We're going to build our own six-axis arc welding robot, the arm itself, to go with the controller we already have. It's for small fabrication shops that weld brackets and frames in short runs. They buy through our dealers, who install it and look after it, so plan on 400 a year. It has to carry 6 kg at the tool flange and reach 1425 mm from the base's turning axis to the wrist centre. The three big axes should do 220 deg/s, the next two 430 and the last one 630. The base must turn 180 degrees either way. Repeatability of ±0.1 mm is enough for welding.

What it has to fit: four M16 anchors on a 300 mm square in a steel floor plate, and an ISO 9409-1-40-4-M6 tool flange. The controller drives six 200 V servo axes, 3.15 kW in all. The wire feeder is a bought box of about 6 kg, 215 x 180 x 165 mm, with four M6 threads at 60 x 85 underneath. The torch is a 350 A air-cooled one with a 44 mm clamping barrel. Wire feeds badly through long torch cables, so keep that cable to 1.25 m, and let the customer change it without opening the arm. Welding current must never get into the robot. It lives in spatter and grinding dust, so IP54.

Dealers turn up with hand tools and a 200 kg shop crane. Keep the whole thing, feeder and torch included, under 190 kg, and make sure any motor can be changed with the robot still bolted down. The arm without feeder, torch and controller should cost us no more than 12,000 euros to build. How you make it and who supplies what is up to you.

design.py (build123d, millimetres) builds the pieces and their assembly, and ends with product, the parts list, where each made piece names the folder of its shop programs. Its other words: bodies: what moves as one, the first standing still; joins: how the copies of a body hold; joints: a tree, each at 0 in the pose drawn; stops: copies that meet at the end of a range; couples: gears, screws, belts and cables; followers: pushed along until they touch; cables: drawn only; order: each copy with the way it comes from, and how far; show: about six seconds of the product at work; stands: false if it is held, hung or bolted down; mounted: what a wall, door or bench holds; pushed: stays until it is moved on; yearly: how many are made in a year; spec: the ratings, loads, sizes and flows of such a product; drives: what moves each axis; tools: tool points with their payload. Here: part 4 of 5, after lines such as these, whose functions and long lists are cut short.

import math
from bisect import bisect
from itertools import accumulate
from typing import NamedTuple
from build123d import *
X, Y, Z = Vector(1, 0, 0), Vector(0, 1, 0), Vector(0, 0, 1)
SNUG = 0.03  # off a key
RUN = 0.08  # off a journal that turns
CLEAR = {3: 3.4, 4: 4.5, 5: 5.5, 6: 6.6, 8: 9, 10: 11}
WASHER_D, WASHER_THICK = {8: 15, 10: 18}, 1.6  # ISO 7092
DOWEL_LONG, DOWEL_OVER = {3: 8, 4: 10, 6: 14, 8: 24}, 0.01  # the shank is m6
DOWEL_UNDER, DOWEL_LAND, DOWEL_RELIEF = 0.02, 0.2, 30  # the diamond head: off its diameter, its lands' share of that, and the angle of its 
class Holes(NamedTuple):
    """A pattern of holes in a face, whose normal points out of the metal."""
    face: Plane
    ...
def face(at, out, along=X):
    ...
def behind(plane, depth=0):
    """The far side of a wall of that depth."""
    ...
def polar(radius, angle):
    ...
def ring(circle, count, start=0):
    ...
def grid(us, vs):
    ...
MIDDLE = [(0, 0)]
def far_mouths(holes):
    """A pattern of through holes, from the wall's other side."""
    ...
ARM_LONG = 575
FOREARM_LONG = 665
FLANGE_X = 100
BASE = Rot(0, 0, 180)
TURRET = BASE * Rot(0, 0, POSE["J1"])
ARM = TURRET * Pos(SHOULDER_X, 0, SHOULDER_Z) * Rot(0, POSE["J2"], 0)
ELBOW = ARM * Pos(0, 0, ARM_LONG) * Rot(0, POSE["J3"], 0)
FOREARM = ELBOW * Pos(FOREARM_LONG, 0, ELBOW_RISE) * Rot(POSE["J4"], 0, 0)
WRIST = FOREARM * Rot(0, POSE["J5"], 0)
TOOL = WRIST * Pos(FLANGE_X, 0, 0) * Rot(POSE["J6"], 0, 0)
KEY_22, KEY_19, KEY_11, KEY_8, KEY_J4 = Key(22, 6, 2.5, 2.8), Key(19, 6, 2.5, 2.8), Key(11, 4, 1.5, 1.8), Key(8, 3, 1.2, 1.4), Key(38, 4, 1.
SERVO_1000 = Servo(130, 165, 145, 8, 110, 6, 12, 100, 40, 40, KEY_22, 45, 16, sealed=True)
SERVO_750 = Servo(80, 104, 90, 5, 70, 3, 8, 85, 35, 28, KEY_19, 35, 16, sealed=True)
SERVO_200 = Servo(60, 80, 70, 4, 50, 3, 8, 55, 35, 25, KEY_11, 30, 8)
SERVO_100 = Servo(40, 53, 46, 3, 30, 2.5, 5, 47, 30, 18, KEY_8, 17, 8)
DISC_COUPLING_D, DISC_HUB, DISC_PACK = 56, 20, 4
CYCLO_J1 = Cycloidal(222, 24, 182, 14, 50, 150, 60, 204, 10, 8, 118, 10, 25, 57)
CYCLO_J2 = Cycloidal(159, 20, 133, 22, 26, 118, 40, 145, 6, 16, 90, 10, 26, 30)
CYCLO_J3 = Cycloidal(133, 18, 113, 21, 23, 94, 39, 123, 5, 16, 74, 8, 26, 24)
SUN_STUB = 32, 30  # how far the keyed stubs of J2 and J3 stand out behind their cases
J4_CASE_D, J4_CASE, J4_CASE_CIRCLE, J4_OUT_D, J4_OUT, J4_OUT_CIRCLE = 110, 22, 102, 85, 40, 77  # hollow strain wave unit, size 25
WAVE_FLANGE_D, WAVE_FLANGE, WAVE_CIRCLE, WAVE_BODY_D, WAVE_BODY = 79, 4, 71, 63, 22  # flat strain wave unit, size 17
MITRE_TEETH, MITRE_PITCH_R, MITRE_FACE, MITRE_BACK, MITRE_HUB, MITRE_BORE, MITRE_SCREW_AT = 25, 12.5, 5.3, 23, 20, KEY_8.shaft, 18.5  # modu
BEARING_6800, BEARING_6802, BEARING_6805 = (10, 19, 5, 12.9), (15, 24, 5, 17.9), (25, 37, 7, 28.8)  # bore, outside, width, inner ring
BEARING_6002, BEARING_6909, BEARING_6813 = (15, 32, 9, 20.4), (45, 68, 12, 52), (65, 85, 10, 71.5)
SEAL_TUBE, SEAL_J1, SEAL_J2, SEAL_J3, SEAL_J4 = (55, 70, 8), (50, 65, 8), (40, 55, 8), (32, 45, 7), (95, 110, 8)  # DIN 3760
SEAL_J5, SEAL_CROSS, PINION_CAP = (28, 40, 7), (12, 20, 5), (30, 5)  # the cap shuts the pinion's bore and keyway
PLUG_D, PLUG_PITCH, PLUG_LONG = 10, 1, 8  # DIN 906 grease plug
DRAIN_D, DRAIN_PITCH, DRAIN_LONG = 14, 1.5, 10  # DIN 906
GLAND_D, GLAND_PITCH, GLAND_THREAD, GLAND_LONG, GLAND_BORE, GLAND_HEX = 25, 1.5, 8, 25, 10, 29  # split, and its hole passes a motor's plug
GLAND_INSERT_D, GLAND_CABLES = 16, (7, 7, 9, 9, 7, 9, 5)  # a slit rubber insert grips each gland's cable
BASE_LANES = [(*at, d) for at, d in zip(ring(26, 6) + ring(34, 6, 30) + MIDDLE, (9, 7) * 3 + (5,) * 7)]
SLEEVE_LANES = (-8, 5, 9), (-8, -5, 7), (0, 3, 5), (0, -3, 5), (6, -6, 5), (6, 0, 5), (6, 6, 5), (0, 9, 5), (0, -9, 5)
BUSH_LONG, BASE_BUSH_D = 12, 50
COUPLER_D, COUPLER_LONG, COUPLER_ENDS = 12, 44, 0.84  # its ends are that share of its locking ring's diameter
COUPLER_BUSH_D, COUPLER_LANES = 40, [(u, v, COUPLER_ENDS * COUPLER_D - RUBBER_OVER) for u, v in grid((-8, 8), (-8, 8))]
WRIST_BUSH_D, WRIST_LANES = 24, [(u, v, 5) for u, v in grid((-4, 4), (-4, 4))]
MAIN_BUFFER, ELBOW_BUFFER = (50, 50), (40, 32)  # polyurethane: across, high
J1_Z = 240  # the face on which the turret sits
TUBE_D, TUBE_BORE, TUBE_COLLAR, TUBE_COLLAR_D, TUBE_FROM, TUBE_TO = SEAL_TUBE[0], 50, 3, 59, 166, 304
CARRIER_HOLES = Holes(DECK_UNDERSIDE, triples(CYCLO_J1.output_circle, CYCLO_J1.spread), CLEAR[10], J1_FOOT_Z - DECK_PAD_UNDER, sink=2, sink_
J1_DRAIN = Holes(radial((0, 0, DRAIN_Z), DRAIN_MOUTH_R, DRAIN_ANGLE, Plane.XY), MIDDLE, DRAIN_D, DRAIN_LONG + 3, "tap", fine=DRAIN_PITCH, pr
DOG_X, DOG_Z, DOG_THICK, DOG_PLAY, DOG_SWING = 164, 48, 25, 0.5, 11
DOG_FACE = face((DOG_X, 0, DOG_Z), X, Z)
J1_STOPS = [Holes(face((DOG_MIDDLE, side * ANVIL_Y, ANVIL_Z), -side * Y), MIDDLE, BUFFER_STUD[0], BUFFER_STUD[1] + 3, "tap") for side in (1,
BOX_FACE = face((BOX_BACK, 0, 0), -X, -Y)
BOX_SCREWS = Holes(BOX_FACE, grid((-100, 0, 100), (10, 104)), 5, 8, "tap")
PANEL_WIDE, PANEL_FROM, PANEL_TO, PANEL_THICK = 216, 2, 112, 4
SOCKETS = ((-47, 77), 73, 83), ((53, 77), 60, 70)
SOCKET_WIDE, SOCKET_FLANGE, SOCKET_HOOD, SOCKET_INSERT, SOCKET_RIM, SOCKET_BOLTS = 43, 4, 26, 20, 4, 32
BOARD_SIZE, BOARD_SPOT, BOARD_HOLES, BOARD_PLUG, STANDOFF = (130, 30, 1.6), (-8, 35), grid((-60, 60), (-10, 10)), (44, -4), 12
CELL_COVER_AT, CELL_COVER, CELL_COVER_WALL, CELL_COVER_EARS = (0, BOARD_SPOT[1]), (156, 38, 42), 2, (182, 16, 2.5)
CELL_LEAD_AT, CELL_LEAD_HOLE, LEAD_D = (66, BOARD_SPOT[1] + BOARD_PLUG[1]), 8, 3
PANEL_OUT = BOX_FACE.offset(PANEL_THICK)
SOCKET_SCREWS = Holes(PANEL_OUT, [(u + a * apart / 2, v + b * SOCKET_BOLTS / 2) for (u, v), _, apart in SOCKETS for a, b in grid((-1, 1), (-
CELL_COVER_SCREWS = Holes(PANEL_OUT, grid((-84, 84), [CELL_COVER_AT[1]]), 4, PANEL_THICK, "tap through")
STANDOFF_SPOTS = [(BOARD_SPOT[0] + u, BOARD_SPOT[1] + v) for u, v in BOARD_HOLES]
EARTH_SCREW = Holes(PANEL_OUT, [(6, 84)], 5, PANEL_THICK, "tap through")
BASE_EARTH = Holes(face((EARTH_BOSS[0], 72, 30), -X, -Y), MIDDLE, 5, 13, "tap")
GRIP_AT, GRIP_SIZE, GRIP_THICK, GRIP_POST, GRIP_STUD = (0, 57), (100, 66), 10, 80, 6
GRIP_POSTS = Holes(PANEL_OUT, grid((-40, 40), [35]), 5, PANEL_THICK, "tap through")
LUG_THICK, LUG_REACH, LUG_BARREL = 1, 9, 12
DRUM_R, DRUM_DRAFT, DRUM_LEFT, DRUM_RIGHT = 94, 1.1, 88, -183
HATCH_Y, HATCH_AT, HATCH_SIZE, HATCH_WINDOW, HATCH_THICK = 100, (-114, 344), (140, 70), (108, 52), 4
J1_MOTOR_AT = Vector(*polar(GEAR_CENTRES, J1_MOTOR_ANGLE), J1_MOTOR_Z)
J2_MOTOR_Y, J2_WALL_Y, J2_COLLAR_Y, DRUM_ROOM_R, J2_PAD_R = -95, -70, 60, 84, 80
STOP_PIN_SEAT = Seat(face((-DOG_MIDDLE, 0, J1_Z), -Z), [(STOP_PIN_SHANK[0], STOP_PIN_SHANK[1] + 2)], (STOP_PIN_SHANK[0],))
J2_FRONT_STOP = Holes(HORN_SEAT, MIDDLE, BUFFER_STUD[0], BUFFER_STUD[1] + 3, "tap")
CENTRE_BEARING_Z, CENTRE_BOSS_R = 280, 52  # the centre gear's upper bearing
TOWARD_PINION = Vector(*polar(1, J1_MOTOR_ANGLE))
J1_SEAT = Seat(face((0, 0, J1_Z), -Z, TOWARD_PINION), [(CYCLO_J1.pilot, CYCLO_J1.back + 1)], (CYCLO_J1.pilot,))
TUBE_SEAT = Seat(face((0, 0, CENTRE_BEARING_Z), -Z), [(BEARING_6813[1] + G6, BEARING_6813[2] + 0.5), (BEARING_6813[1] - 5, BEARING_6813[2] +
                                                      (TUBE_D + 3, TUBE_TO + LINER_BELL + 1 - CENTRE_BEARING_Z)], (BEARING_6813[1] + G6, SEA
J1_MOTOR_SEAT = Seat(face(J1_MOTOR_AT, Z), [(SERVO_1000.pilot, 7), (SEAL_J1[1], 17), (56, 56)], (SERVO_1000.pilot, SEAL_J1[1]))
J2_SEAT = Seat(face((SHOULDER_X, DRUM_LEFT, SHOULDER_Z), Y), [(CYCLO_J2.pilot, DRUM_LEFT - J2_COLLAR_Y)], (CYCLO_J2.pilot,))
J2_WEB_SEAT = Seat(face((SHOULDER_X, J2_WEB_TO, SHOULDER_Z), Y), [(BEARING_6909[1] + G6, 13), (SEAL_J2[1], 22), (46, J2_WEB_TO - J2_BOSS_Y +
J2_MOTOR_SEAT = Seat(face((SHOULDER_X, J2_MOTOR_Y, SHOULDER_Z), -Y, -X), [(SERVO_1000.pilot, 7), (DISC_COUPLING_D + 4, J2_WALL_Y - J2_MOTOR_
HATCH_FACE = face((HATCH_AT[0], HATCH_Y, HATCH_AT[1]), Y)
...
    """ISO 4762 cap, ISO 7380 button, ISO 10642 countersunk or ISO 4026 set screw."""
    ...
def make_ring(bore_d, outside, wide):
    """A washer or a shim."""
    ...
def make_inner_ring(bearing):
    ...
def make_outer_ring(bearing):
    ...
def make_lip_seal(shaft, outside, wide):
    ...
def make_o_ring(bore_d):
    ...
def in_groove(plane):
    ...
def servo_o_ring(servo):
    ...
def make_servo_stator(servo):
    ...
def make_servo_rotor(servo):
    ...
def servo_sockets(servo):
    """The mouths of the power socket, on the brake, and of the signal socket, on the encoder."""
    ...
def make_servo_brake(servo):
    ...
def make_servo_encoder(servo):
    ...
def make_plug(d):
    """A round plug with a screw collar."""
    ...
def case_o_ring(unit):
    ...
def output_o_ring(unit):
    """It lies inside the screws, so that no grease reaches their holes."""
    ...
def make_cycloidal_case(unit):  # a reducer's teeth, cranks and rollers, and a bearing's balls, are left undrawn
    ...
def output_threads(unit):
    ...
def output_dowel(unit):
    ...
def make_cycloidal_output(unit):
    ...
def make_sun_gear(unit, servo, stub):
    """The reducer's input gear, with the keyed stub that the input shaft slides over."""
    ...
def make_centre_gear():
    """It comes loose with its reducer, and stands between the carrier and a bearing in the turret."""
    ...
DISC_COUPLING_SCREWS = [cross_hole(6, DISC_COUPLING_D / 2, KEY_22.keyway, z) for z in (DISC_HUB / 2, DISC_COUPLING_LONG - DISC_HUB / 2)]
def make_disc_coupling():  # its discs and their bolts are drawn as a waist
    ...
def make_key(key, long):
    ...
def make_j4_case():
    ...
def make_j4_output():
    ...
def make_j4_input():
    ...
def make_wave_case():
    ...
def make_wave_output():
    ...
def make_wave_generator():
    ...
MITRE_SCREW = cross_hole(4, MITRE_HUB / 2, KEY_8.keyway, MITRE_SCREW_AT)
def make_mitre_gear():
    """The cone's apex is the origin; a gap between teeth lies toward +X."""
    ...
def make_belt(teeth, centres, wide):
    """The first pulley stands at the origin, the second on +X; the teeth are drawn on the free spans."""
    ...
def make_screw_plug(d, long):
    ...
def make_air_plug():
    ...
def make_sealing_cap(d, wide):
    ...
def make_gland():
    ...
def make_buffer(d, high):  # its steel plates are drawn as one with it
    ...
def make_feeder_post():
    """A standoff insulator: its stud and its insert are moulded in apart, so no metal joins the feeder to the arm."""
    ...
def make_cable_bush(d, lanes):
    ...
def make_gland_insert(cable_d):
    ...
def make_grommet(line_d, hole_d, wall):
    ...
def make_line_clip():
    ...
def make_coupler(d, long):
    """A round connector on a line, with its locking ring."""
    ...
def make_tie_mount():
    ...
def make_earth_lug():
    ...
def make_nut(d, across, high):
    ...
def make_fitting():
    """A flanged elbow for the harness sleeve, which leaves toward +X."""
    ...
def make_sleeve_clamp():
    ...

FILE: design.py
def make_socket(k, columns, pins):
    """Rows of six contacts: pins for power, so that the live side is the shrouded one, and sockets for signals."""
    _, long, apart = SOCKETS[k]
    u, v, floor = long / 2 - SOCKET_RIM, SOCKET_WIDE / 2 - SOCKET_RIM, SOCKET_HOOD - 12
    with BuildPart() as socket:
        extrude(centred((apart + 9, SOCKET_WIDE), 4), SOCKET_FLANGE)
        extrude(centred((long, SOCKET_WIDE), 5), SOCKET_HOOD)
        extrude(socket_cut(long, 1), -SOCKET_INSERT)
        extrude(Plane.XY.offset(floor) * outline([(-u, -v), (u, -v), (u, v), (5 - u, v), (-u, v - 5)]), 12, mode=Mode.SUBTRACT)  # keyed mouth
        with BuildSketch(Plane.XY.offset(floor)):
            with GridLocations(8, 5, columns, 6):
                Circle(0.8)
        extrude(amount=8 if pins else -8, mode=Mode.ADD if pins else Mode.SUBTRACT)
        drill(Holes(Plane.XY.offset(SOCKET_FLANGE), grid(*[(-s / 2, s / 2) for s in (apart, SOCKET_BOLTS)]), CLEAR[4], SOCKET_FLANGE))
    return socket.part


def make_standoff():
    with BuildPart() as standoff:
        add(hexagon(5.5, Plane.XY, 0, STANDOFF))
        add(rod(3, Plane.XY, 0, STANDOFF), mode=Mode.SUBTRACT)
    return standoff.part


GRIP_THREAD = Holes(Plane.XY.offset(GRIP_POST), MIDDLE, 5, 12)


def make_grip_post():
    with BuildPart() as post:
        add([hexagon(10, Plane.XY, 0, GRIP_POST), rod(GRIP_POSTS.d, Plane.XY, -GRIP_STUD, 0)])
        drill(GRIP_THREAD)
    return post.part


def make_dowel(d):
    """A diamond pin. Its head is relieved along X, toward the pilot that centres the joint, so that it only clocks it."""
    r, head_r, long, land = (d + DOWEL_OVER) / 2, (d - DOWEL_UNDER) / 2, DOWEL_LONG[d], DOWEL_LAND * d / 2
    ridge = land + r * math.tan(math.radians(DOWEL_RELIEF))
    with BuildPart() as dowel:
        revolve(half_section([(0, 0), (r, 0, d / 10), (r, long / 2), (head_r, long / 2), (head_r, long, d / 10), (0, long)]), Axis.Z)
        with BuildSketch(Plane.XY.offset(long / 2)):
            Circle(d)
            Polygon((ridge, 0), (land, r), (-land, r), (-ridge, 0), (-land, -r), (land, -r), align=None, mode=Mode.SUBTRACT)
        extrude(amount=long / 2, mode=Mode.SUBTRACT)
    return dowel.part


# The torch's parts are drawn in the rail's frame.
TORCH_AXIS = face((0, TORCH_Y, 0), X, Y)
NECK_END = face((NECK_STRAIGHT + polar(NECK_BEND_R, NECK_BEND)[1], TORCH_Y - NECK_BEND_R + polar(NECK_BEND_R, NECK_BEND)[0], 0), (*polar(1, -NECK_BEND), 0), Z)

def make_torch_body():
    """Cable nut, shank, and the collision sensor under its ribbed boot."""
    r, core, front = TORCH_D / 2, TORCH_CORE_D / 2, CLAMP_FROM + CLAMP_LONG + INSULATOR_COLLAR
    ribs = [point for x in range(front + 3, TORCH_BOOT - 6, 12) for point in ((TORCH_BOOT_D / 2 - 3, x - 2), (TORCH_BOOT_D / 2, x + 2), (TORCH_BOOT_D / 2, x + 6))]
    with BuildPart() as body:
        add(turned([(0, TORCH_BACK), (r - 1, TORCH_BACK, 2), (r - 1, -12), (r - 4, -10), (r - 4, -4), (r - 0.5, -3), (r - 0.5, 10), (core, 11), (core, front), (TORCH_BOOT_D / 2 - 3, front), *ribs,
                    (TORCH_BOOT_D / 2 - 4, TORCH_BOOT), (24, TORCH_BOOT), (24, TORCH_BOOT + 26, 2), (18, TORCH_BOOT + 26), (14, TORCH_FRONT), (NECK_D / 2, TORCH_FRONT), (NECK_D / 2, TORCH_FRONT - 20), (0, TORCH_FRONT - 20)], TORCH_AXIS))
    return body.part


def make_torch_insulator():
    """The barrel that is moulded on the torch's shank: it keeps welding current off the clamp, and its key and collar place the torch."""
    r, front, (wide, proud, long) = (TORCH_D - 0.02) / 2, CLAMP_FROM + CLAMP_LONG, TORCH_KEY
    with BuildPart() as barrel:
        add(turned([(TORCH_CORE_D / 2, INSULATOR_FROM), (r, INSULATOR_FROM, 2), (r, front), (TORCH_BOOT_D / 2 - 2, front), (TORCH_BOOT_D / 2 - 2, front + INSULATOR_COLLAR), (TORCH_CORE_D / 2, front + INSULATOR_COLLAR)], TORCH_AXIS))
        add(prism(centred((2 * proud, wide - SNUG), at=(-r, 0)), TORCH_AXIS, front - long, front))
    return barrel.part


def make_torch_neck():
    with BuildPart() as neck:
        with BuildLine():
            straight = Line((TORCH_FRONT - 20, TORCH_Y), (NECK_STRAIGHT, TORCH_Y))
            TangentArc(straight @ 1, NECK_END.origin, tangent=X)
        sweep(TORCH_AXIS.offset(TORCH_FRONT - 20) * disc(NECK_D / 2))
        add(turned([(0, 0), (NECK_D / 2, 0), (NECK_D / 2, NOZZLE_FROM), (6.5, NOZZLE_FROM), (6.5, NOZZLE_FROM + 22), (3, NOZZLE_FROM + 30), (3, NOZZLE_TO - 2, 1.5), (0.6, NOZZLE_TO - 2), (0.6, WIRE_TIP), (0, WIRE_TIP)], NECK_END))  # diffuser, contact tip and wire
    return neck.part


def make_gas_nozzle():
    with BuildPart() as nozzle:
        add(turned([(6.5, NOZZLE_FROM), (NECK_D / 2, NOZZLE_FROM), (NECK_D / 2, NOZZLE_FROM + 12), (NOZZLE_D / 2, NOZZLE_FROM + 16), (NOZZLE_D / 2, NOZZLE_TO - 12), (7.5, NOZZLE_TO), (6.5, NOZZLE_TO)], NECK_END))
    return nozzle.part


# The feeder's parts are drawn in the elbow's frame.
FEEDER_SIDE = face((0, FEEDER_END[1][0], 0), Y)
FEEDER_DECK_Y = WIRE_LINE[0] - 16
FEEDER_DECK = Plane.XZ.offset(-FEEDER_DECK_Y)
FEED_MOTOR_AT, FEED_SHAFT_D = (-125, 316), 30
HINGE_LINE = face((0, DOOR_HINGE_Y - 7, FEEDER_TOP + DOOR_THICK), X, Y)
FEEDER_SOCKET = face((FEEDER_FRONT, *WIRE_LINE), X, Y)
FEEDER_INLET = face((FEEDER_BACK, *WIRE_LINE), -X, Y)
FEEDER_SUPPLY = face((FEEDER_BACK, -72, 290), -X, Y)
FEEDER_GAS = face((FEEDER_BACK, -16, 312), -X, Y)
FEEDER_SWITCH = face((-190, FEEDER_END[0][0], 300), -Y)  # the torch switch's two cores come out here


def make_feeder_case():
    end = outline(FEEDER_END)
    with BuildPart() as case:
        extrude(Plane.YZ.offset(FEEDER_BACK) * end, FEEDER_FRONT - FEEDER_BACK)
        fillet(case.faces().filter_by(Axis.X).edges(), 2.5)
        add(prism(oblong(FEEDER_DECK_Y, 80, FEEDER_Z + 18, 390, 6), Plane.YZ, FEEDER_BACK + 12, FEEDER_FRONT - 12), mode=Mode.SUBTRACT)  # the wire's compartment
        add(prism(oblong(-98, FEEDER_DECK_Y - FEEDER_WALL, FEEDER_Z + 18, 382, 6), Plane.YZ, FEEDER_BACK + FEEDER_WALL, FEEDER_FRONT - FEEDER_WALL), mode=Mode.SUBTRACT)  # the motor's
        add(turned([(0, 0), (48, 0), (42, -7), (0, -7)], FEEDER_SOCKET), mode=Mode.SUBTRACT)
        add(rod(EURO_THREAD[0], FEEDER_SOCKET, -7, EURO_THREAD[2] - 7))
        add(rod(FEED_SHAFT_D, FEEDER_DECK.shift_origin((FEED_MOTOR_AT[0], FEEDER_DECK_Y, FEED_MOTOR_AT[1])), 0, FEEDER_WALL), mode=Mode.SUBTRACT)
        for x in DOOR_HINGES:
            add(prism(centred((44, 14), 4, (x, DOOR_HINGE_Y - 7)), Plane.XY, FEEDER_TOP - 5, FEEDER_TOP + 2 * DOOR_THICK))
            add(prism(centred((KNUCKLE + RUN, 16), at=(x, DOOR_HINGE_Y - 7)), Plane.XY, FEEDER_TOP, FEEDER_TOP + 2 * DOOR_THICK), mode=Mode.SUBTRACT)
            add(rod(DOOR_THICK, HINGE_LINE, x - KNUCKLE, x + KNUCKLE))
        add([rod(20, FEEDER_INLET, -2, 16), rod(28, FEEDER_SUPPLY, -2, 14), rod(12, FEEDER_GAS, -2, 16), rod(12, FEEDER_SWITCH, -2, 12)])
        drill(FEEDER_SCREWS)
    return case.part


def make_feeder_door():
    grown = Face(outline(FEEDER_END).outer_wire().offset_2d(DOOR_THICK))
    with BuildPart() as door:
        extrude(Plane.YZ.offset(FEEDER_BACK) * ((grown - outline(FEEDER_END)) & oblong(DOOR_HINGE_Y, 90, FEEDER_Z + 3, 430)).face(), FEEDER_FRONT - FEEDER_BACK)
        extrude(Plane.YZ.offset(FEEDER_FRONT) * (grown & outline([(DOOR_HINGE_Y, 430), (DOOR_HINGE_Y, 393), (46, 391, 12), (64, 345, 30), (66, FEEDER_Z + 3), (90, FEEDER_Z + 3), (90, 430)])).face(), DOOR_THICK)
        for x in DOOR_HINGES:
            add(prism(pierced(oblong(-DOOR_THICK, 12, -DOOR_THICK, DOOR_THICK, 2), (MIDDLE, DOOR_THICK + RUN)), HINGE_LINE, x - KNUCKLE / 2, x + KNUCKLE / 2))
        add(prism(door_window(), Plane.XZ, -80, -FEEDER_END[1][0]), mode=Mode.SUBTRACT)
        add(rod(11, FEEDER_SIDE.shift_origin((DOOR_LATCH[0], FEEDER_END[1][0], DOOR_LATCH[1])), 0, DOOR_THICK), mode=Mode.SUBTRACT)
    return door.part


def door_window():
    return (oblong(*DOOR_WINDOW, 6) - disc(20, DOOR_LATCH)).face()


def make_feeder_window():
    with BuildPart() as window:
        extrude(Plane.XZ.offset(-FEEDER_END[1][0]) * door_window(), -DOOR_THICK + 0.5)
    return window.part


def make_feeder_drive():
    """The gear motor, the drive plate with its four feed rolls and their pressure arms, and the wire guides."""
    deck = FEEDER_DECK
    with BuildPart() as drive:
        extrude(deck * oblong(-200, -50, FEEDER_Z + 25, 372, 8), -8)
        add([prism(disc(FEED_ROLL_D / 2, at), deck, -22, -8) for at in grid(FEED_ROLLS, (WIRE_LINE[1] - FEED_ROLL_D / 2 - 0.5, WIRE_LINE[1] + FEED_ROLL_D / 2 + 0.5))])
        add([prism(disc(6, at), deck, -30, -8) for at in grid(FEED_ROLLS, (WIRE_LINE[1] - FEED_ROLL_D / 2, WIRE_LINE[1] + FEED_ROLL_D / 2))])
        add([prism(centred((46, 16), 4, (x, 354)), deck, -26, -8) for x in FEED_ROLLS])
        add([prism(centred((24, 26), 3, (x, WIRE_LINE[1])), deck, -28, -8) for x in (-185, -64)])
        add([prism(disc(FEED_SHAFT_D / 2, FEED_MOTOR_AT), deck, 0, FEEDER_WALL), prism(centred((70, 70), 10, FEED_MOTOR_AT), deck, FEEDER_WALL, 60)])
        add(rod(52, face((FEED_MOTOR_AT[0], FEEDER_DECK_Y - 32, FEED_MOTOR_AT[1]), X, Y), 30, 98))
    return drive.part


def make_torch_plug():
    """The Euro connector at the torch cable's end, in the feeder's socket."""
    with BuildPart() as plug:
        add(turned([(0, EURO_THREAD[2] - 7), (EURO_THREAD[0] / 2, EURO_THREAD[2] - 7), (EURO_THREAD[0] / 2, -7), (24, -7), (24, 8, 2), (20, 8), (20, 14), (23, 14), (23, 36, 2), (19, 36), (19, 44), (0, 44)], FEEDER_SOCKET))
    return plug.part


# ================================================================ where everything sits
def on(frame, plane, lift=0, spin=0):
    return frame * plane.offset(lift).location * Rot(0, 0, spin)


def heads(frame, holes, lift=0):
    """Where the screws of a pattern bear."""
    return [frame * place * Pos(0, 0, lift - holes.sink) for place in holes.places]


def turned_over(place, z=0):
    return place * Pos(0, 0, z) * Rot(180, 0, 0)


SERVOS = {"J1": SERVO_1000, "J2": SERVO_1000, "J3": SERVO_750, "J4": SERVO_200, "J5": SERVO_100, "J6": SERVO_100}
MOTOR = {"J1": on(TURRET, behind(J1_MOTOR_SEAT.face), spin=90), "J2": on(TURRET, behind(J2_MOTOR_SEAT.face)), "J3": on(ELBOW, behind(J3_MOTOR_SEAT.face)),
         "J4": on(ELBOW, face((J4_MOTOR_X, *J4_MOTOR_AT), X, Y)), "J5": on(FOREARM, WRIST_MOTORS[0], spin=180), "J6": on(FOREARM, WRIST_MOTORS[1], spin=180)}
ROTOR = {**MOTOR, "J1": on(TURRET, face(J1_MOTOR_AT, -Z, -TOWARD_PINION)), "J2": on(TURRET, face(J2_MOTOR_SEAT.face.origin, Y, J2_KEY)), "J3": on(ELBOW, face(J3_MOTOR_SEAT.face.origin, Y, -Z))}
CARRIED_BY = {"J1": "turret", "J2": "turret", "J3": "elbow", "J4": "elbow", "J5": "forearm", "J6": "forearm"}
J1_CASE, J2_CASE, J3_CASE = on(TURRET, J1_SEAT.face), on(TURRET, J2_SEAT.face), on(ELBOW, J3_SEAT.face)
J1_OUTPUT = on(BASE, face((0, 0, J1_Z), -Z))
J2_OUTPUT, J3_OUTPUT = on(ARM, face((0, DRUM_LEFT, 0), Y, Z)), on(ARM, face((0, J3_SEAT_Y, ARM_LONG), Y, Z))
J2_SUN, J3_SUN = ROTOR["J2"] * Pos(0, 0, DRUM_LEFT - J2_MOTOR_Y), ROTOR["J3"] * Pos(0, 0, J3_SEAT_Y - J3_MOTOR_Y)
CENTRE_GEAR = on(TURRET, face((0, 0, 0), Z, TOWARD_PINION))
PINION_AT = ROTOR["J1"] * Pos(0, 0, PINION_TOP)
DISC_COUPLING_AT, J2_SHAFT_AT, J3_SHAFT_AT = ROTOR["J2"] * Pos(0, 0, DISC_COUPLING_Z), ROTOR["J2"] * Pos(0, 0, J2_SHAFT_Z), ROTOR["J3"] * Pos(0, 0, J3_SHAFT_Z)
J4_CASE_AT = on(ELBOW, J4_CASE_SCREWS.face)
J4_OUTPUT, RING_AT = on(FOREARM, FORE_AXIS, J4_SEAT_X - FOREARM_LONG), on(FOREARM, FORE_AXIS, RING_BACK - FOREARM_LONG)
J4_MOTOR_PULLEY = MOTOR["J4"] * Pos(0, 0, J4_BELT_X - J4_MOTOR_X - J4_HUB - RIM)
J4_PULLEY = turned_over(J4_CASE_AT, J4_BELT_X - J4_SEAT_X + J4_PULLEY_WIDE + RIM + J4_HUB)
J4_BELT = MOTOR["J4"] * Pos(0, 0, J4_BELT_X - J4_MOTOR_X + (J4_PULLEY_WIDE - J4_BELT_WIDE) / 2)
J5_CASE, J5_OUTPUT = on(FOREARM, behind(SIDES[0])), on(WRIST, behind(SIDES[0]))
J6_CASE, J6_OUTPUT = on(WRIST, J6_SEAT.face, WAVE_FLANGE), on(TOOL, FORE_AXIS, WRIST_NOSE_X + WAVE_FLANGE - FLANGE_X)
CROSS, CAP_AT, J6_LINE = on(WRIST, face((0, 0, 0), -Y)), on(FOREARM, face((0, 0, 0), -Y)), on(WRIST, FORE_AXIS)
WRIST_MOTOR_PULLEYS = [MOTOR[axis] * Pos(0, 0, PULLEY_Y + PULLEY_BOSS - RIM - FORE_HALF) for axis in ("J5", "J6")]
J5_PULLEY, CROSS_PULLEY = J5_CASE * Pos(0, 0, FORE_HALF - CROSS_END), turned_over(CROSS, CROSS_END)
WRIST_BELTS = [on(FOREARM, plane, PULLEY_Y + PULLEY_BOSS + (PULLEY_WIDE - WRIST_BELT_WIDE) / 2 - FORE_HALF) for plane in WRIST_MOTORS]
FLANGE_AT = on(TOOL, FORE_AXIS)
PANEL = on(BASE, BOX_FACE)
BOARD_AT = PANEL * Pos(*BOARD_SPOT, PANEL_THICK + STANDOFF)
GRIP = PANEL * Pos(0, 0, -GRIP_POST - GRIP_THICK)
BASE_BUSH = GRIP * Pos(*GRIP_AT, (GRIP_THICK - BUSH_LONG) / 2)
LEAD_GROMMET = PANEL * Pos(*CELL_LEAD_AT, PANEL_THICK)
DOG_AT = on(BASE, DOG_FACE, DOG_PLAY, -DOG_SWING)
FITTINGS = [on(TURRET, HATCH_PORT), on(ELBOW, PORT.face)]
SLEEVE_BUSHES = [FITTINGS[0] * Pos(0, 0, -FITTING_BUSH), turned_over(FITTINGS[1], BUSH_LONG - FITTING_BUSH)]
EARTH_LUGS = [turned_over(heads(BASE, EARTH_SCREW)[0], -PANEL_THICK) * Rot(0, 0, 90), heads(BASE, BASE_EARTH)[0]]
CLIP_AT = heads(TURRET, CLIP_SCREW)[0]
FLOOR_PLUGS = {"Supply plug": (40, 100), "Gas coupling": (16, 40)}  # they lie behind the robot, where the welder's lines meet them
FLOOR_AT = {name: on(BASE, face((-430, y, d / 2), -X, Y)) for (name, (d, _)), y in zip(FLOOR_PLUGS.items(), (-635, -595))}
COUPLER_BUSH, *WRIST_BUSHES = (on(frame, plane, -(CABLE_WEB + BUSH_LONG) / 2) for frame, plane in (*((ELBOW, seat.face) for seat in WEB_SEATS), (FOREARM, FORE_WEB_HOLE.face)))
COUPLERS = [COUPLER_BUSH * Pos(u, v, -0.7 * COUPLER_LONG) for u, v, _ in COUPLER_LANES]
WRIST_KEYS = [on(place, key_face(KEY_8, z)) for place, z in ((CROSS, MITRE_KEY_AT), (CROSS, PULLEY_KEY_AT), (J6_LINE, MITRE_KEY_AT))]
LID_AT = on(ARM, LID_SCREWS.face)
HOSE_GROMMET = on(ELBOW, FEEDER_PLATE_AT) * HOSE_WAY.places[0]
GLANDS = heads(TURRET, TURRET_GLANDS) + heads(ELBOW, ELBOW_GLANDS)
INSERTS_AT = {d: [gland * Pos(0, 0, GLAND_LONG - BUSH_LONG) for gland, gripped in zip(GLANDS, GLAND_CABLES) if gripped == d] for d in GLAND_CABLES}
GLAND_INSERTS = [f"Gland insert {d}-{GLAND_CABLES[:k].count(d)}" for k, d in enumerate(GLAND_CABLES, 1)]
GREASE_PORTS = [("turret", TURRET, (J1_FILL, J2_KEY_HOLE, J2_FILL, J2_VENT)), ("lower arm", ARM, HUB_DRAINS), ("elbow", ELBOW, (J3_FILL, J3_VENT)), ("wrist", WRIST, WRIST_PORTS)]
GREASE_PLUGS = [(link, heads(frame, holes)[0]) for link, frame, ports in GREASE_PORTS for holes in ports]
# Each dowel's shank is pressed into the piece named, its ridge toward the joint's axis, and its head clocks the next one. name: the body, that piece, its frame and its hole
DOWELS = {"Reducer dowel": [("base", "J1 reducer carrier-1", J1_OUTPUT, output_dowel(CYCLO_J1)), ("lower arm", "J2 reducer output-1", J2_OUTPUT, output_dowel(CYCLO_J2)),
                            ("lower arm", "J3 reducer output-1", J3_OUTPUT, output_dowel(CYCLO_J3))],
          "Ring dowel": [("forearm", "J4 output ring-1", RING_AT, far_mouths(RING_OUT_DOWEL)), ("forearm", "J4 output ring-1", RING_AT, RING_FOREARM_DOWEL)],
          "Wrist dowel": [("wrist", "Wrist body-1", WRIST, J5_OUT_DOWEL), ("tool", "Tool flange-1", FLANGE_AT, far_mouths(FLANGE_DOWEL))],
          "Flange dowel": [("tool", "Tool flange-1", FLANGE_AT, TOOL_DOWEL)]}
CYCLOIDALS = {"J1": (CYCLO_J1, J1_CASE, J1_OUTPUT), "J2": (CYCLO_J2, J2_CASE, J2_OUTPUT), "J3": (CYCLO_J3, J3_CASE, J3_OUTPUT)}


def set_screws(size, length, body, key, *hubs):
    """Set screws whose tips bear on a key: (the hub's place, its hole) for each."""
    return "ISO4026", size, length, body, [place * Pos(key.top + length, 0, holes.face.origin.Z) * Rot(0, 90, 0) for place, holes in hubs]


def motor_screws(axis):
    servo = SERVOS[axis]
    return [turned_over(MOTOR[axis] * Pos(u, v), -servo.flange) for u, v in ring(servo.bolt_circle, 4, 45)]


def case_screws(axis):
    unit, case, _ = CYCLOIDALS[axis]
    return [case * Pos(u, v, unit.flange) for u, v in ring(unit.case_circle, unit.case_bolts, 22.5 * (axis == "J1"))]


# name: standard, size, length, the body that it moves with, places. Cap screws are of class 12.9.
SCREWS = {
    "Carrier screw": ("ISO4762", 10, 30, "base", heads(BASE, CARRIER_HOLES)),
    "Connector plate screw": ("ISO7380", 5, 10, "base", heads(BASE, BOX_SCREWS, PANEL_THICK)),
    "Socket screw": ("ISO4762", 4, 8, "base", heads(BASE, SOCKET_SCREWS, SOCKET_FLANGE)),
    "Earth screw": ("ISO4762", 5, 12, "base", heads(BASE, EARTH_SCREW)),
    "Base earth screw": ("ISO4762", 5, 12, "base", heads(BASE, BASE_EARTH, LUG_THICK)),
    "Battery cover screw": ("ISO4762", 4, 8, "base", heads(BASE, CELL_COVER_SCREWS, CELL_COVER_EARS[2])),
    "Grip plate screw": ("ISO4762", 5, 20, "base", [turned_over(GRIP * Pos(u, v)) for u, v in GRIP_HOLES.spots]),
    "Standoff screw": ("ISO7380", 3, 8, "base", [turned_over(PANEL * Pos(u, v)) for u, v in STANDOFF_SPOTS]),
    "Board screw": ("ISO7380", 3, 8, "base", [BOARD_AT * Pos(u, v, BOARD_SIZE[2]) for u, v in BOARD_HOLES]),
    "J1 case screw": ("ISO4762", 10, 40, "turret", case_screws("J1")),
    "J1 motor screw": ("ISO4762", 8, 25, "turret", motor_screws("J1")),
    "Pinion set screw": set_screws(5, 5, "J1 rotor", KEY_22, (PINION_AT, PINION_SCREW)),
    "J2 case screw": ("ISO4762", 6, 30, "turret", case_screws("J2")),
    "J2 motor screw": ("ISO4762", 8, 25, "turret", motor_screws("J2")),
    "J2 set screw": set_screws(5, 6, "J2 rotor", KEY_22, (J2_SHAFT_AT, J2_SHAFT_SCREW)),
    "Coupling set screw": set_screws(6, 12, "J2 rotor", KEY_22, *((DISC_COUPLING_AT, holes) for holes in DISC_COUPLING_SCREWS)),
    "Harness plate screw": ("ISO7380", 5, 10, "turret", heads(TURRET, HATCH_SCREWS, HATCH_THICK)),
    "Turret fitting screw": ("ISO4762", 4, 8, "turret", heads(TURRET, HATCH_PORT_SCREWS, FITTING_FLANGE)),
    "Line clip screw": ("ISO4762", 6, 10, "turret", heads(TURRET, CLIP_SCREW, CLIP_WALL)),
    "J2 hub screw": ("ISO4762", 10, 30, "lower arm", heads(ARM, HUB_SCREWS[0], WASHER_THICK)),
    "J3 hub screw": ("ISO4762", 8, 30, "lower arm", heads(ARM, HUB_SCREWS[1], WASHER_THICK)),
    "Lid screw": ("ISO7380", 4, 10, "lower arm", heads(ARM, LID_SCREWS, LID_THICK)),
    "Tie mount screw": ("ISO7380", 4, 8, "lower arm", [place for holes in LID_TIES for place in heads(LID_AT, holes)]),
    "J3 case screw": ("ISO4762", 5, 30, "elbow", case_screws("J3")),
    "J3 motor screw": ("ISO4762", 5, 20, "elbow", motor_screws("J3")),
    "J3 set screw": set_screws(4, 4, "J3 rotor", KEY_19, *((J3_SHAFT_AT, holes) for holes in J3_SHAFT_SCREWS)),
    "J4 case screw": ("ISO4762", 4, 30, "elbow", heads(ELBOW, J4_CASE_SCREWS, J4_CASE)),
    "J4 motor screw": ("ISO4762", 4, 12, "elbow", motor_screws("J4")),
    "J4 bracket screw": ("ISO4762", 5, 12, "elbow", heads(ELBOW, BRACKET_SCREWS, BRACKET_THICK)),
    "J4 motor set screw": set_screws(4, 6, "J4 rotor", KEY_11, (J4_MOTOR_PULLEY, PULLEY_J4_MOTOR.set_screw)),
    "J4 pulley set screw": set_screws(4, 6, "J4 input", KEY_J4, (J4_PULLEY, PULLEY_J4.set_screw)),
    "Top plate screw": ("ISO7380", 5, 16, "elbow", heads(ELBOW, TOP_SCREWS, TOP_THICK)),
    "Back cover screw": ("ISO4762", 5, 10, "elbow", heads(ELBOW, BACK_SCREWS, BACK_THICK)),
    "Elbow fitting screw": ("ISO4762", 4, 12, "elbow", heads(ELBOW, PORT_SCREWS, FITTING_FLANGE)),
    "Post screw": ("ISO10642", 6, 20, "elbow", heads(ELBOW, POST_SCREWS, POST_HIGH + FEEDER_PLATE_THICK - 0.08)),
    "Feeder screw": ("ISO4762", 6, 20, "elbow", heads(ELBOW, FEEDER_SCREWS, FEEDER_PLATE_THICK)),

    "Ring screw": ("ISO4762", 4, 18, "forearm", heads(RING_AT, RING_OUT_SCREWS)),
    "Forearm screw": ("ISO4762", 5, 16, "forearm", heads(FOREARM, ROOT_HOLES)),
    "J5 case screw": ("ISO4762", 3, 12, "forearm", heads(FOREARM, CHEEK_SCREWS[0], WAVE_FLANGE)),
    "Cap screw": ("ISO4762", 3, 12, "forearm", heads(FOREARM, CHEEK_SCREWS[1], WAVE_FLANGE)),
    **{f"{axis} motor screw": ("ISO4762", 3, 8, "forearm", motor_screws(axis)) for axis in ("J5", "J6")},
    **{f"{axis} plate screw": ("ISO4762", 4, 10, "forearm", heads(FOREARM, holes, PLATE_THICK)) for axis, holes in zip(("J5", "J6"), PLATE_SCREWS)},
    **{f"{axis} motor set screw": set_screws(3, 6, f"{axis} rotor", KEY_8, (place, PULLEY_18.set_screw)) for axis, place in zip(("J5", "J6"), WRIST_MOTOR_PULLEYS)},
    "J5 pulley set screw": set_screws(3, 8, "J5 input", KEY_8, (J5_PULLEY, PULLEY_24.set_screw)),
    "Cross pulley set screw": set_screws(3, 6, "cross shaft", KEY_8, (CROSS_PULLEY, PULLEY_18.set_screw)),
    "Cross mitre set screw": set_screws(4, 4, "cross shaft", KEY_8, (CROSS, MITRE_SCREW)),
    "J6 mitre set screw": set_screws(4, 4, "J6 input", KEY_8, (J6_LINE, MITRE_SCREW)),
    "J6 shaft set screw": set_screws(4, 4, "J6 input", KEY_8, (J6_LINE, J6_SHAFT_SCREW)),
    "Side cover screw": ("ISO4762", 4, 16, "forearm", [place for holes in COVER_SCREWS for place in heads(FOREARM, holes, COVER_SEAT)]),
    "J5 output screw": ("ISO4762", 3, 12, "wrist", heads(WRIST, J5_OUT_HOLES)),
    "Trunnion screw": ("ISO4762", 3, 12, "wrist", heads(CROSS, TRUNNION_HOLES)),
    "Nose cap screw": ("ISO4762", 3, 30, "wrist", heads(J6_CASE, NOSE_CAP_HOLES)),
    "Flange screw": ("ISO4762", 3, 16, "tool", heads(FLANGE_AT, FLANGE_HOLES)),
    "Torch arm screw": ("ISO4762", 6, 16, "tool", heads(TOOL, TORCH_ARM_HOLES)),
    "Rail screw": ("ISO4762", 5, 20, "tool", heads(RAIL, RAIL_HOLES)),
    "Clamp screw": ("ISO4762", 6, 30, "tool", [turned_over(place, -RAIL_CLAMP_HOLES.depth) for place in heads(RAIL, RAIL_CLAMP_HOLES)]),
    "Pinch screw": ("ISO4762", 6, 20, "tool", heads(RAIL, PINCH_HOLE)),
}


def screws(name):
    standard, d, length, _, places = SCREWS[name]
    screw = screw_body(standard, d, length)
    return [place * screw for place in places]


def dowels(name):
    d = DOWELS[name][0][3].d
    return each([heads(frame, hole, -DOWEL_LONG[d] / 2)[0] * Rot(0, 0, math.degrees(math.atan2(v, u))) for *_, frame, hole in DOWELS[name] for u, v in hole.spots], make_dowel(d))


def at_motors(axes, piece, places=MOTOR):
    return [places[axis] * piece for axis in axes]


def plugs(axes):
    plug = make_plug(SERVOS[axes[0]].plug)
    return [MOTOR[axis] * mouth.location * plug for axis in axes for mouth in servo_sockets(SERVOS[axis])]


def each(places, piece):
    return [place * piece for place in places]


def seal_at(frame, seat, seal):
    """A lip seal on the floor of its seat, its lip toward the grease."""
    floor = on(frame, seat.face, -dict(seat.steps)[seal[1]])
    return floor if seal in (SEAL_TUBE, SEAL_J2) else turned_over(floor, seal[2])


if __name__ == "__main__":
    assembly = Compound(children=[
        BASE * make_base(),  # Base-1
        BASE * make_cable_tube(),  # Cable tube-1
        BASE * Pos(0, 0, TUBE_TO) * make_tube_liner(),  # Tube liner-1
        heads(BASE, J1_DRAIN)[0] * make_screw_plug(DRAIN_D, DRAIN_LONG),  # Drain plug-1
        DOG_AT * make_j1_dog(),  # J1 dog-1
        on(BASE, DOG_FACE) * make_dog_pivot(),  # Dog pivot-1
        *each([heads(BASE, holes)[0] for holes in J1_STOPS], make_buffer(*MAIN_BUFFER)),  # J1 stop
        PANEL * make_connector_plate(),  # Connector plate-1
        PANEL * Pos(*SOCKETS[0][0], PANEL_THICK) * make_socket(0, 7, pins=True),  # Base socket-1
        PANEL * Pos(*SOCKETS[1][0], PANEL_THICK) * make_socket(1, 4, pins=False),  # Signal socket-1
        *each([PANEL * Pos(u, v, PANEL_THICK) for u, v in STANDOFF_SPOTS], make_standoff()),  # Standoff
        *each(EARTH_LUGS, make_earth_lug()),  # Earth lug
        EARTH_LUGS[0] * Pos(0, 0, LUG_THICK) * Rot(0, 0, 30) * make_nut(5, 8, 4.7),  # Earth nut-1
        *each([turned_over(PANEL * Pos(u, v)) for u, v in GRIP_POSTS.spots], make_grip_post()),  # Grip post
        GRIP * make_grip_plate(),  # Grip plate-1
        BASE_BUSH * make_cable_bush(BASE_BUSH_D, BASE_LANES),  # Base cable bush-1
        LEAD_GROMMET * make_grommet(LEAD_D, CELL_LEAD_HOLE, PANEL_THICK),  # Lead grommet-1
        on(BASE, PANEL_OUT) * make_battery_cover(),  # Battery cover-1
        BOARD_AT * make_battery_board(),  # Battery board-1
        TURRET * make_turret(),  # Turret-1
        J1_CASE * make_cycloidal_case(CYCLO_J1),  # J1 reducer case-1
        J1_OUTPUT * make_cycloidal_output(CYCLO_J1),  # J1 reducer carrier-1
        CENTRE_GEAR * make_centre_gear(),  # J1 centre gear-1
        CENTRE_GEAR * Pos(0, 0, CENTRE_BEARING_Z) * make_inner_ring(BEARING_6813),  # Centre bearing inner-1
        CENTRE_GEAR * Pos(0, 0, CENTRE_BEARING_Z) * make_outer_ring(BEARING_6813),  # Centre bearing outer-1
        on(TURRET, STOP_PIN_SEAT.face) * make_j1_stop_pin(),  # J1 stop pin-1
        PINION_AT * make_j1_pinion(),  # J1 pinion-1
        PINION_AT * Pos(0, 0, PINION_KEYED) * make_sealing_cap(*PINION_CAP),  # Pinion cap-1
        seal_at(TURRET, TUBE_SEAT, SEAL_TUBE) * make_lip_seal(*SEAL_TUBE),  # Tube seal-1
        seal_at(TURRET, J1_MOTOR_SEAT, SEAL_J1) * make_lip_seal(*SEAL_J1),  # J1 seal-1
        J1_CASE * Pos(0, 0, -CYCLO_J1.back / 2) * make_o_ring(case_o_ring(CYCLO_J1)),  # J1 case O-ring-1
        J1_OUTPUT * in_groove(output_threads(CYCLO_J1).face) * make_o_ring(output_o_ring(CYCLO_J1)),  # J1 output O-ring-1
        *at_motors(("J1", "J2"), make_servo_stator(SERVO_1000)),  # 1 kW stator
        *at_motors(("J1", "J2"), make_servo_rotor(SERVO_1000), ROTOR),  # 1 kW rotor
        *at_motors(("J1", "J2"), make_servo_brake(SERVO_1000)),  # 1 kW brake
        *at_motors(("J1", "J2"), make_servo_encoder(SERVO_1000)),  # 1 kW encoder
        *at_motors(("J1", "J2"), in_groove(Plane.XY) * make_o_ring(servo_o_ring(SERVO_1000))),  # 1 kW motor O-ring
        J2_CASE * make_cycloidal_case(CYCLO_J2),  # J2 reducer case-1
        J2_OUTPUT * make_cycloidal_output(CYCLO_J2),  # J2 reducer output-1
        J2_SUN * make_sun_gear(CYCLO_J2, SERVO_1000, SUN_STUB[0]),  # J2 sun gear-1
        J2_SHAFT_AT * make_j2_input_shaft(),  # J2 input shaft-1
        on(J2_SHAFT_AT, key_face(KEY_22, DISC_HUB / 2)) * make_key(KEY_22, J2_KEY_LONG),  # J2 key-1
        DISC_COUPLING_AT * make_disc_coupling(),  # J2 coupling-1
        J2_SHAFT_AT * Pos(0, 0, J2_JOURNAL) * make_inner_ring(BEARING_6909),  # J2 bearing inner-1
        J2_SHAFT_AT * Pos(0, 0, J2_JOURNAL) * make_outer_ring(BEARING_6909),  # J2 bearing outer-1
        seal_at(TURRET, J2_WEB_SEAT, SEAL_J2) * make_lip_seal(*SEAL_J2),  # J2 seal-1
        J2_CASE * Pos(0, 0, -CYCLO_J2.back / 2) * make_o_ring(case_o_ring(CYCLO_J2)),  # J2 case O-ring-1
        J2_OUTPUT * in_groove(output_threads(CYCLO_J2).face) * make_o_ring(output_o_ring(CYCLO_J2)),  # J2 output O-ring-1
        on(TURRET, HATCH_FACE) * make_harness_plate(),  # Harness plate-1
        *each(FITTINGS, make_fitting()),  # Harness fitting
        *each(SLEEVE_BUSHES, make_cable_bush(FITTING_BORE, SLEEVE_LANES)),  # Sleeve cable bush
        heads(TURRET, J2_STOP)[0] * make_buffer(*MAIN_BUFFER),  # J2 buffer-1
        heads(TURRET, J2_FRONT_STOP)[0] * make_buffer(*MAIN_BUFFER),  # J2 front buffer-1
        CLIP_AT * make_line_clip(),  # Line clip-1
        FLOOR_AT["Supply plug"] * make_coupler(*FLOOR_PLUGS["Supply plug"]),  # Supply plug-1
        FLOOR_AT["Gas coupling"] * make_coupler(*FLOOR_PLUGS["Gas coupling"]),  # Gas coupling-1
        *each(GLANDS, make_gland()),  # Cable gland
        *each(INSERTS_AT[9], make_gland_insert(9)),  # Gland insert 9
        *each(INSERTS_AT[7], make_gland_insert(7)),  # Gland insert 7
        *each(INSERTS_AT[5], make_gland_insert(5)),  # Gland insert 5
        *each([place for _, place in GREASE_PLUGS], make_screw_plug(PLUG_D, PLUG_LONG)),  # Grease plug
        ARM * make_lower_arm(),  # Lower arm-1
        *each(heads(ARM, HUB_SCREWS[0]), make_ring(10.5, WASHER_D[10], WASHER_THICK)),  # J2 hub washer
        *each(heads(ARM, HUB_SCREWS[1]), make_ring(8.4, WASHER_D[8], WASHER_THICK)),  # J3 hub washer
        LID_AT * make_duct_lid(),  # Duct lid-1
        *each([place for holes in LID_TIES for place in heads(LID_AT, holes, -LID_THICK)], make_tie_mount()),  # Tie mount
        *each([ARM * Pos(0, 0, z) for z in SLEEVE_CLAMPS], make_sleeve_clamp()),  # Sleeve clamp
        ELBOW * make_elbow_housing(),  # Elbow housing-1
        J3_CASE * make_cycloidal_case(CYCLO_J3),  # J3 reducer case-1
        J3_OUTPUT * make_cycloidal_output(CYCLO_J3),  # J3 reducer output-1
        J3_SUN * make_sun_gear(CYCLO_J3, SERVO_750, SUN_STUB[1]),  # J3 sun gear-1
        J3_SHAFT_AT * make_j3_input_shaft(),  # J3 input shaft-1
        seal_at(ELBOW, J3_MOTOR_SEAT, SEAL_J3) * make_lip_seal(*SEAL_J3),  # J3 seal-1
        J3_CASE * Pos(0, 0, -CYCLO_J3.back / 2) * make_o_ring(case_o_ring(CYCLO_J3)),  # J3 case O-ring-1
        J3_OUTPUT * in_groove(output_threads(CYCLO_J3).face) * make_o_ring(output_o_ring(CYCLO_J3)),  # J3 output O-ring-1
        MOTOR["J3"] * make_servo_stator(SERVO_750),  # 750 W stator-1
        ROTOR["J3"] * make_servo_rotor(SERVO_750),  # 750 W rotor-1
        MOTOR["J3"] * make_servo_brake(SERVO_750),  # 750 W brake-1
        MOTOR["J3"] * make_servo_encoder(SERVO_750),  # 750 W encoder-1
        MOTOR["J3"] * in_groove(Plane.XY) * make_o_ring(servo_o_ring(SERVO_750)),  # 750 W motor O-ring-1
        *plugs(("J1", "J2", "J3")),  # Large plug
        *each([heads(ARM, holes)[0] for holes in J3_STOPS], make_buffer(*ELBOW_BUFFER)),  # J3 stop
        J4_CASE_AT * make_j4_case(),  # J4 reducer case-1
        J4_OUTPUT * make_j4_output(),  # J4 reducer output-1
        J4_CASE_AT * make_j4_input(),  # J4 wave generator-1
        J4_PULLEY * make_j4_pulley(),  # J4 pulley-1
        J4_MOTOR_PULLEY * make_j4_motor_pulley(),  # J4 motor pulley-1
        J4_BELT * make_belt(J4_TEETH, J4_CENTRES, J4_BELT_WIDE),  # J4 belt-1
        ELBOW * make_j4_motor_bracket(),  # J4 motor bracket-1
        MOTOR["J4"] * make_servo_stator(SERVO_200),  # 200 W stator-1
        ROTOR["J4"] * make_servo_rotor(SERVO_200),  # 200 W rotor-1
        MOTOR["J4"] * make_servo_brake(SERVO_200),  # 200 W brake-1
        MOTOR["J4"] * make_servo_encoder(SERVO_200),  # 200 W encoder-1
        on(ELBOW, behind(J4_SEAT.face)) * make_lip_seal(*SEAL_J4),  # J4 seal-1
        on(ELBOW, TOP_FACE) * make_elbow_top_plate(),  # Elbow top plate-1
        on(ELBOW, BACK_FACE) * make_elbow_back_cover(),  # Elbow back cover-1
        heads(ELBOW, AIR_PORT, BACK_THICK)[0] * make_air_plug(),  # Air port plug-1
        *each(COUPLERS, make_coupler(COUPLER_D, COUPLER_LONG)),  # Wrist cable coupler
        COUPLER_BUSH * make_cable_bush(COUPLER_BUSH_D, COUPLER_LANES),  # Coupler bush-1
        *each(WRIST_BUSHES, make_cable_bush(WRIST_BUSH_D, WRIST_LANES)),  # Wrist cable bush
        RING_AT * make_j4_output_ring(),  # J4 output ring-1
        RING_AT * make_cable_guard(),  # Cable guard-1
        FOREARM * make_forearm(),  # Forearm-1
        *each([on(FOREARM, side) for side in SIDES], make_side_cover()),  # Side cover
        *at_motors(("J5", "J6"), make_wrist_motor_plate()),  # Wrist motor plate
        *at_motors(("J5", "J6"), make_servo_stator(SERVO_100)),  # 100 W stator
        *at_motors(("J5", "J6"), make_servo_rotor(SERVO_100)),  # 100 W rotor
        *at_motors(("J5", "J6"), make_servo_brake(SERVO_100)),  # 100 W brake
        *at_motors(("J5", "J6"), make_servo_encoder(SERVO_100)),  # 100 W encoder
        *plugs(("J4", "J5", "J6")),  # Small plug
        *each([*WRIST_MOTOR_PULLEYS, CROSS_PULLEY], make_pulley_18()),  # Pulley 18
        J5_PULLEY * make_pulley_24(),  # Pulley 24-1
        WRIST_BELTS[0] * make_belt(J5_TEETH, J5_CENTRES, WRIST_BELT_WIDE),  # J5 belt-1
        WRIST_BELTS[1] * make_belt(J6_TEETH, J6_CENTRES, WRIST_BELT_WIDE),  # J6 belt-1
        *each([J5_CASE, J6_CASE], make_wave_case()),  # Wrist reducer case
        *each([J5_OUTPUT, J6_OUTPUT], make_wave_output()),  # Wrist reducer output
        *each([J5_CASE, J6_CASE], make_wave_generator()),  # Wrist wave generator
        WRIST * make_wrist_body(),  # Wrist body-1
        CROSS * make_trunnion(),  # Trunnion-1
        CAP_AT * make_bearing_cap(),  # Bearing cap-1
        turned_over(CAP_AT, CAP_SEAL_FLOOR) * make_lip_seal(*SEAL_J5),  # J5 seal-1
        turned_over(CROSS, CROSS_SEAL_FLOOR) * make_lip_seal(*SEAL_CROSS),  # Cross seal-1
        CROSS * Pos(0, 0, -SUPPORT_Y) * make_inner_ring(BEARING_6805),  # Support bearing inner-1
        CAP_AT * Pos(0, 0, -SUPPORT_Y) * make_outer_ring(BEARING_6805),  # Support bearing outer-1
        CROSS * make_cross_shaft(),  # Cross shaft-1
        CROSS * Pos(0, 0, TRUNNION_IN) * make_inner_ring(BEARING_6802),  # Mitre bearing inner-1
        CROSS * Pos(0, 0, TRUNNION_IN) * make_outer_ring(BEARING_6802),  # Mitre bearing outer-1
        CROSS * Pos(0, 0, CROSS_BEARING_Z) * make_inner_ring(BEARING_6800),  # Cross bearing inner-1
        CROSS * Pos(0, 0, CROSS_BEARING_Z) * make_outer_ring(BEARING_6800),  # Cross bearing outer-1
        *each(WRIST_KEYS, make_key(KEY_8, WRIST_KEY_LONG)),  # Wrist key
        *each([CROSS, J6_LINE], make_mitre_gear()),  # Mitre gear
        J6_LINE * make_j6_shaft(),  # J6 shaft-1

        J6_LINE * Pos(0, 0, MITRE_BACK) * make_ring(*MITRE_SHIM),  # Mitre shim-1
        J6_LINE * Pos(0, 0, J6_BEARING_X) * make_inner_ring(BEARING_6002),  # J6 bearing inner-1
        J6_LINE * Pos(0, 0, J6_BEARING_X) * make_outer_ring(BEARING_6002),  # J6 bearing outer-1
        J6_CASE * make_nose_cap(),  # Nose cap-1
        FLANGE_AT * make_tool_flange(),  # Tool flange-1
        *dowels("Reducer dowel"),  # Reducer dowel
        *dowels("Ring dowel"),  # Ring dowel
        *dowels("Wrist dowel"),  # Wrist dowel
        *dowels("Flange dowel"),  # Flange dowel
        TOOL * make_torch_arm(),  # Torch arm-1
        RAIL * make_torch_rail(),  # Torch rail-1
        RAIL * make_torch_clamp(),  # Torch clamp-1
        RAIL * make_torch_body(),  # Torch body-1
        RAIL * make_torch_insulator(),  # Torch insulator-1
        RAIL * make_torch_neck(),  # Torch neck-1
        RAIL * make_gas_nozzle(),  # Gas nozzle-1
        *each(heads(ELBOW, POST_SCREWS), make_feeder_post()),  # Feeder post
        on(ELBOW, FEEDER_PLATE_AT) * make_feeder_bracket(),  # Feeder bracket-1
        HOSE_GROMMET * make_grommet(HOSE_D, HOSE_WAY.d, HOSE_WAY.depth),  # Hose grommet-1
        ELBOW * make_feeder_case(),  # Feeder case-1
        ELBOW * make_feeder_door(),  # Feeder door-1
        ELBOW * make_feeder_window(),  # Feeder window-1
        ELBOW * make_feeder_drive(),  # Feeder drive-1
        ELBOW * make_torch_plug(),  # Torch cable plug-1
        *screws("Carrier screw"),  # Carrier screw
        *screws("Connector plate screw"),  # Connector plate screw
        *screws("Socket screw"),  # Socket screw
        *screws("Earth screw"),  # Earth screw
        *screws("Base earth screw"),  # Base earth screw
        *screws("Battery cover screw"),  # Battery cover screw
        *screws("Grip plate screw"),  # Grip plate screw
        *screws("Standoff screw"),  # Standoff screw
        *screws("Board screw"),  # Board screw
        *screws("J1 case screw"),  # J1 case screw
        *screws("J1 motor screw"),  # J1 motor screw
        *screws("Pinion set screw"),  # Pinion set screw
        *screws("J2 case screw"),  # J2 case screw
        *screws("J2 motor screw"),  # J2 motor screw
        *screws("J2 set screw"),  # J2 set screw
        *screws("Coupling set screw"),  # Coupling set screw
        *screws("Harness plate screw"),  # Harness plate screw
        *screws("Turret fitting screw"),  # Turret fitting screw
        *screws("Line clip screw"),  # Line clip screw
        *screws("J2 hub screw"),  # J2 hub screw
        *screws("J3 hub screw"),  # J3 hub screw
        *screws("Lid screw"),  # Lid screw
        *screws("Tie mount screw"),  # Tie mount screw
        *screws("J3 case screw"),  # J3 case screw
        *screws("J3 motor screw"),  # J3 motor screw
        *screws("J3 set screw"),  # J3 set screw
        *screws("J4 case screw"),  # J4 case screw
        *screws("J4 motor screw"),  # J4 motor screw
        *screws("J4 bracket screw"),  # J4 bracket screw
        *screws("J4 motor set screw"),  # J4 motor set screw
        *screws("J4 pulley set screw"),  # J4 pulley set screw
        *screws("Top plate screw"),  # Top plate screw
        *screws("Back cover screw"),  # Back cover screw
        *screws("Elbow fitting screw"),  # Elbow fitting screw
        *screws("Post screw"),  # Post screw
        *screws("Feeder screw"),  # Feeder screw
        *screws("Ring screw"),  # Ring screw
        *screws("Forearm screw"),  # Forearm screw
        *screws("J5 case screw"),  # J5 case screw
        *screws("Cap screw"),  # Cap screw
        *screws("J5 motor screw"),  # J5 motor screw
        *screws("J6 motor screw"),  # J6 motor screw
        *screws("J5 plate screw"),  # J5 plate screw
        *screws("J6 plate screw"),  # J6 plate screw
        *screws("J5 motor set screw"),  # J5 motor set screw
        *screws("J6 motor set screw"),  # J6 motor set screw
        *screws("J5 pulley set screw"),  # J5 pulley set screw
        *screws("Cross pulley set screw"),  # Cross pulley set screw
        *screws("Cross mitre set screw"),  # Cross mitre set screw
        *screws("J6 mitre set screw"),  # J6 mitre set screw
        *screws("J6 shaft set screw"),  # J6 shaft set screw
        *screws("Side cover screw"),  # Side cover screw
        *screws("J5 output screw"),  # J5 output screw
        *screws("Trunnion screw"),  # Trunnion screw
        *screws("Nose cap screw"),  # Nose cap screw
        *screws("Flange screw"),  # Flange screw
        *screws("Torch arm screw"),  # Torch arm screw
        *screws("Rail screw"),  # Rail screw
        *screws("Clamp screw"),  # Clamp screw
        *screws("Pinch screw"),  # Pinch screw
    ])


# ================================================================ the product
WHITE, BLACK, BRIGHT, BLACKENED, ANODISED, NATURAL = "#f1efe8 paint", "black paint", "steel", "blackened steel", "aluminium", "#e6dfcc plastic"
IRON, CAST_ALUMINIUM, ALUMINIUM, SHEET, C45, GEAR_STEEL = "cast iron", "aluminium A356", "aluminium 6061-T6", "mild steel S235", "steel C45", "case-hardening steel 16MnCr5"
# The four aluminium links are solution-treated and aged to T6 at the foundry; the hub screws bear on them through hard washers.
MADE = {
    "Base": (IRON, WHITE), "Turret": (IRON, WHITE), "Lower arm": (CAST_ALUMINIUM, WHITE), "Elbow housing": (CAST_ALUMINIUM, WHITE), "Forearm": (CAST_ALUMINIUM, WHITE),
    "Side cover": (CAST_ALUMINIUM, WHITE), "Wrist body": (CAST_ALUMINIUM, WHITE),
    "Cable tube": (C45, BRIGHT), "J1 pinion": (GEAR_STEEL, BRIGHT), "J2 input shaft": (C45, BRIGHT), "J3 input shaft": (C45, BRIGHT), "J4 output ring": (C45, WHITE),
    "Cable guard": ("acetal (POM)", "white plastic"), "Pulley 18": (ALUMINIUM, ANODISED), "Pulley 24": (ALUMINIUM, ANODISED), "J4 motor pulley": (ALUMINIUM, ANODISED), "J4 pulley": (ALUMINIUM, ANODISED),
    "Trunnion": (C45, BRIGHT), "Bearing cap": (ALUMINIUM, ANODISED), "Cross shaft": (C45, BRIGHT), "J6 shaft": (C45, BRIGHT), "Nose cap": (ALUMINIUM, WHITE), "Tool flange": (C45, "zinc steel"),
    "Connector plate": (SHEET, WHITE), "Harness plate": (SHEET, BLACK), "Elbow top plate": ("aluminium 5052-H32", BLACK), "Elbow back cover": ("aluminium 5052-H32", WHITE),
    "Wrist motor plate": (SHEET, "zinc steel"), "J4 motor bracket": (SHEET, "zinc steel"), "Duct lid": (SHEET, "#a9a7a2 paint"),
    "Tube liner": ("acetal (POM)", "white plastic"), "Feeder bracket": ("aluminium 5052-H32", WHITE),
    "Torch arm": (ALUMINIUM, ANODISED), "Torch rail": (ALUMINIUM, ANODISED), "Torch clamp": (ALUMINIUM, ANODISED), "Battery board": ("FR4", "green plastic"),
    "Battery cover": ("ABS V0", "black plastic"), "Grip plate": ("aluminium 5052-H32", ANODISED), "J1 dog": ("structural steel S355", "zinc steel"),
    "Dog pivot": ("alloy steel 42CrMo4", BRIGHT), "J1 stop pin": ("alloy steel 42CrMo4", BRIGHT)}
PAINTED_SCREWS = "J2 case screw", "J2 hub screw", "J3 case screw", "J3 hub screw", "Forearm screw", "Side cover screw", "Nose cap screw", "Back cover screw"
J1_RATIO, J2_RATIO, J3_RATIO, WAVE_RATIO = 32.54, 105, 108, 50  # each with its case held, as the motor rides on the case


def xyz(vector):
    return [round(v, 5) for v in vector]


def point(frame, at=(0, 0, 0)):
    return xyz((frame * Pos(*at)).position)


def way(frame, along=Z):
    return xyz((frame * Pos(*along)).position - frame.position)


def tapped(holes):
    return [{"male": False, "d": holes.d, "pitch": holes.pitch, "from": point(place), "to": point(place, (0, 0, -holes.depth))} for place in holes.places]


def stud(d, pitch, length):
    return [{"male": True, "d": d, "pitch": pitch, "from": [0, 0, 0], "to": [0, 0, -length]}]


def euro_thread(male):
    d, pitch, length = EURO_THREAD
    return {"male": male, "d": d, "pitch": pitch, "from": point(FEEDER_SOCKET.location, (0, 0, -7)), "to": point(FEEDER_SOCKET.location, (0, 0, length - 7))}


def bought(name, grams, finish=BLACKENED, material="steel", **more):
    return {"bought": name, "grams": grams, "finish": finish, "material": material, **more}
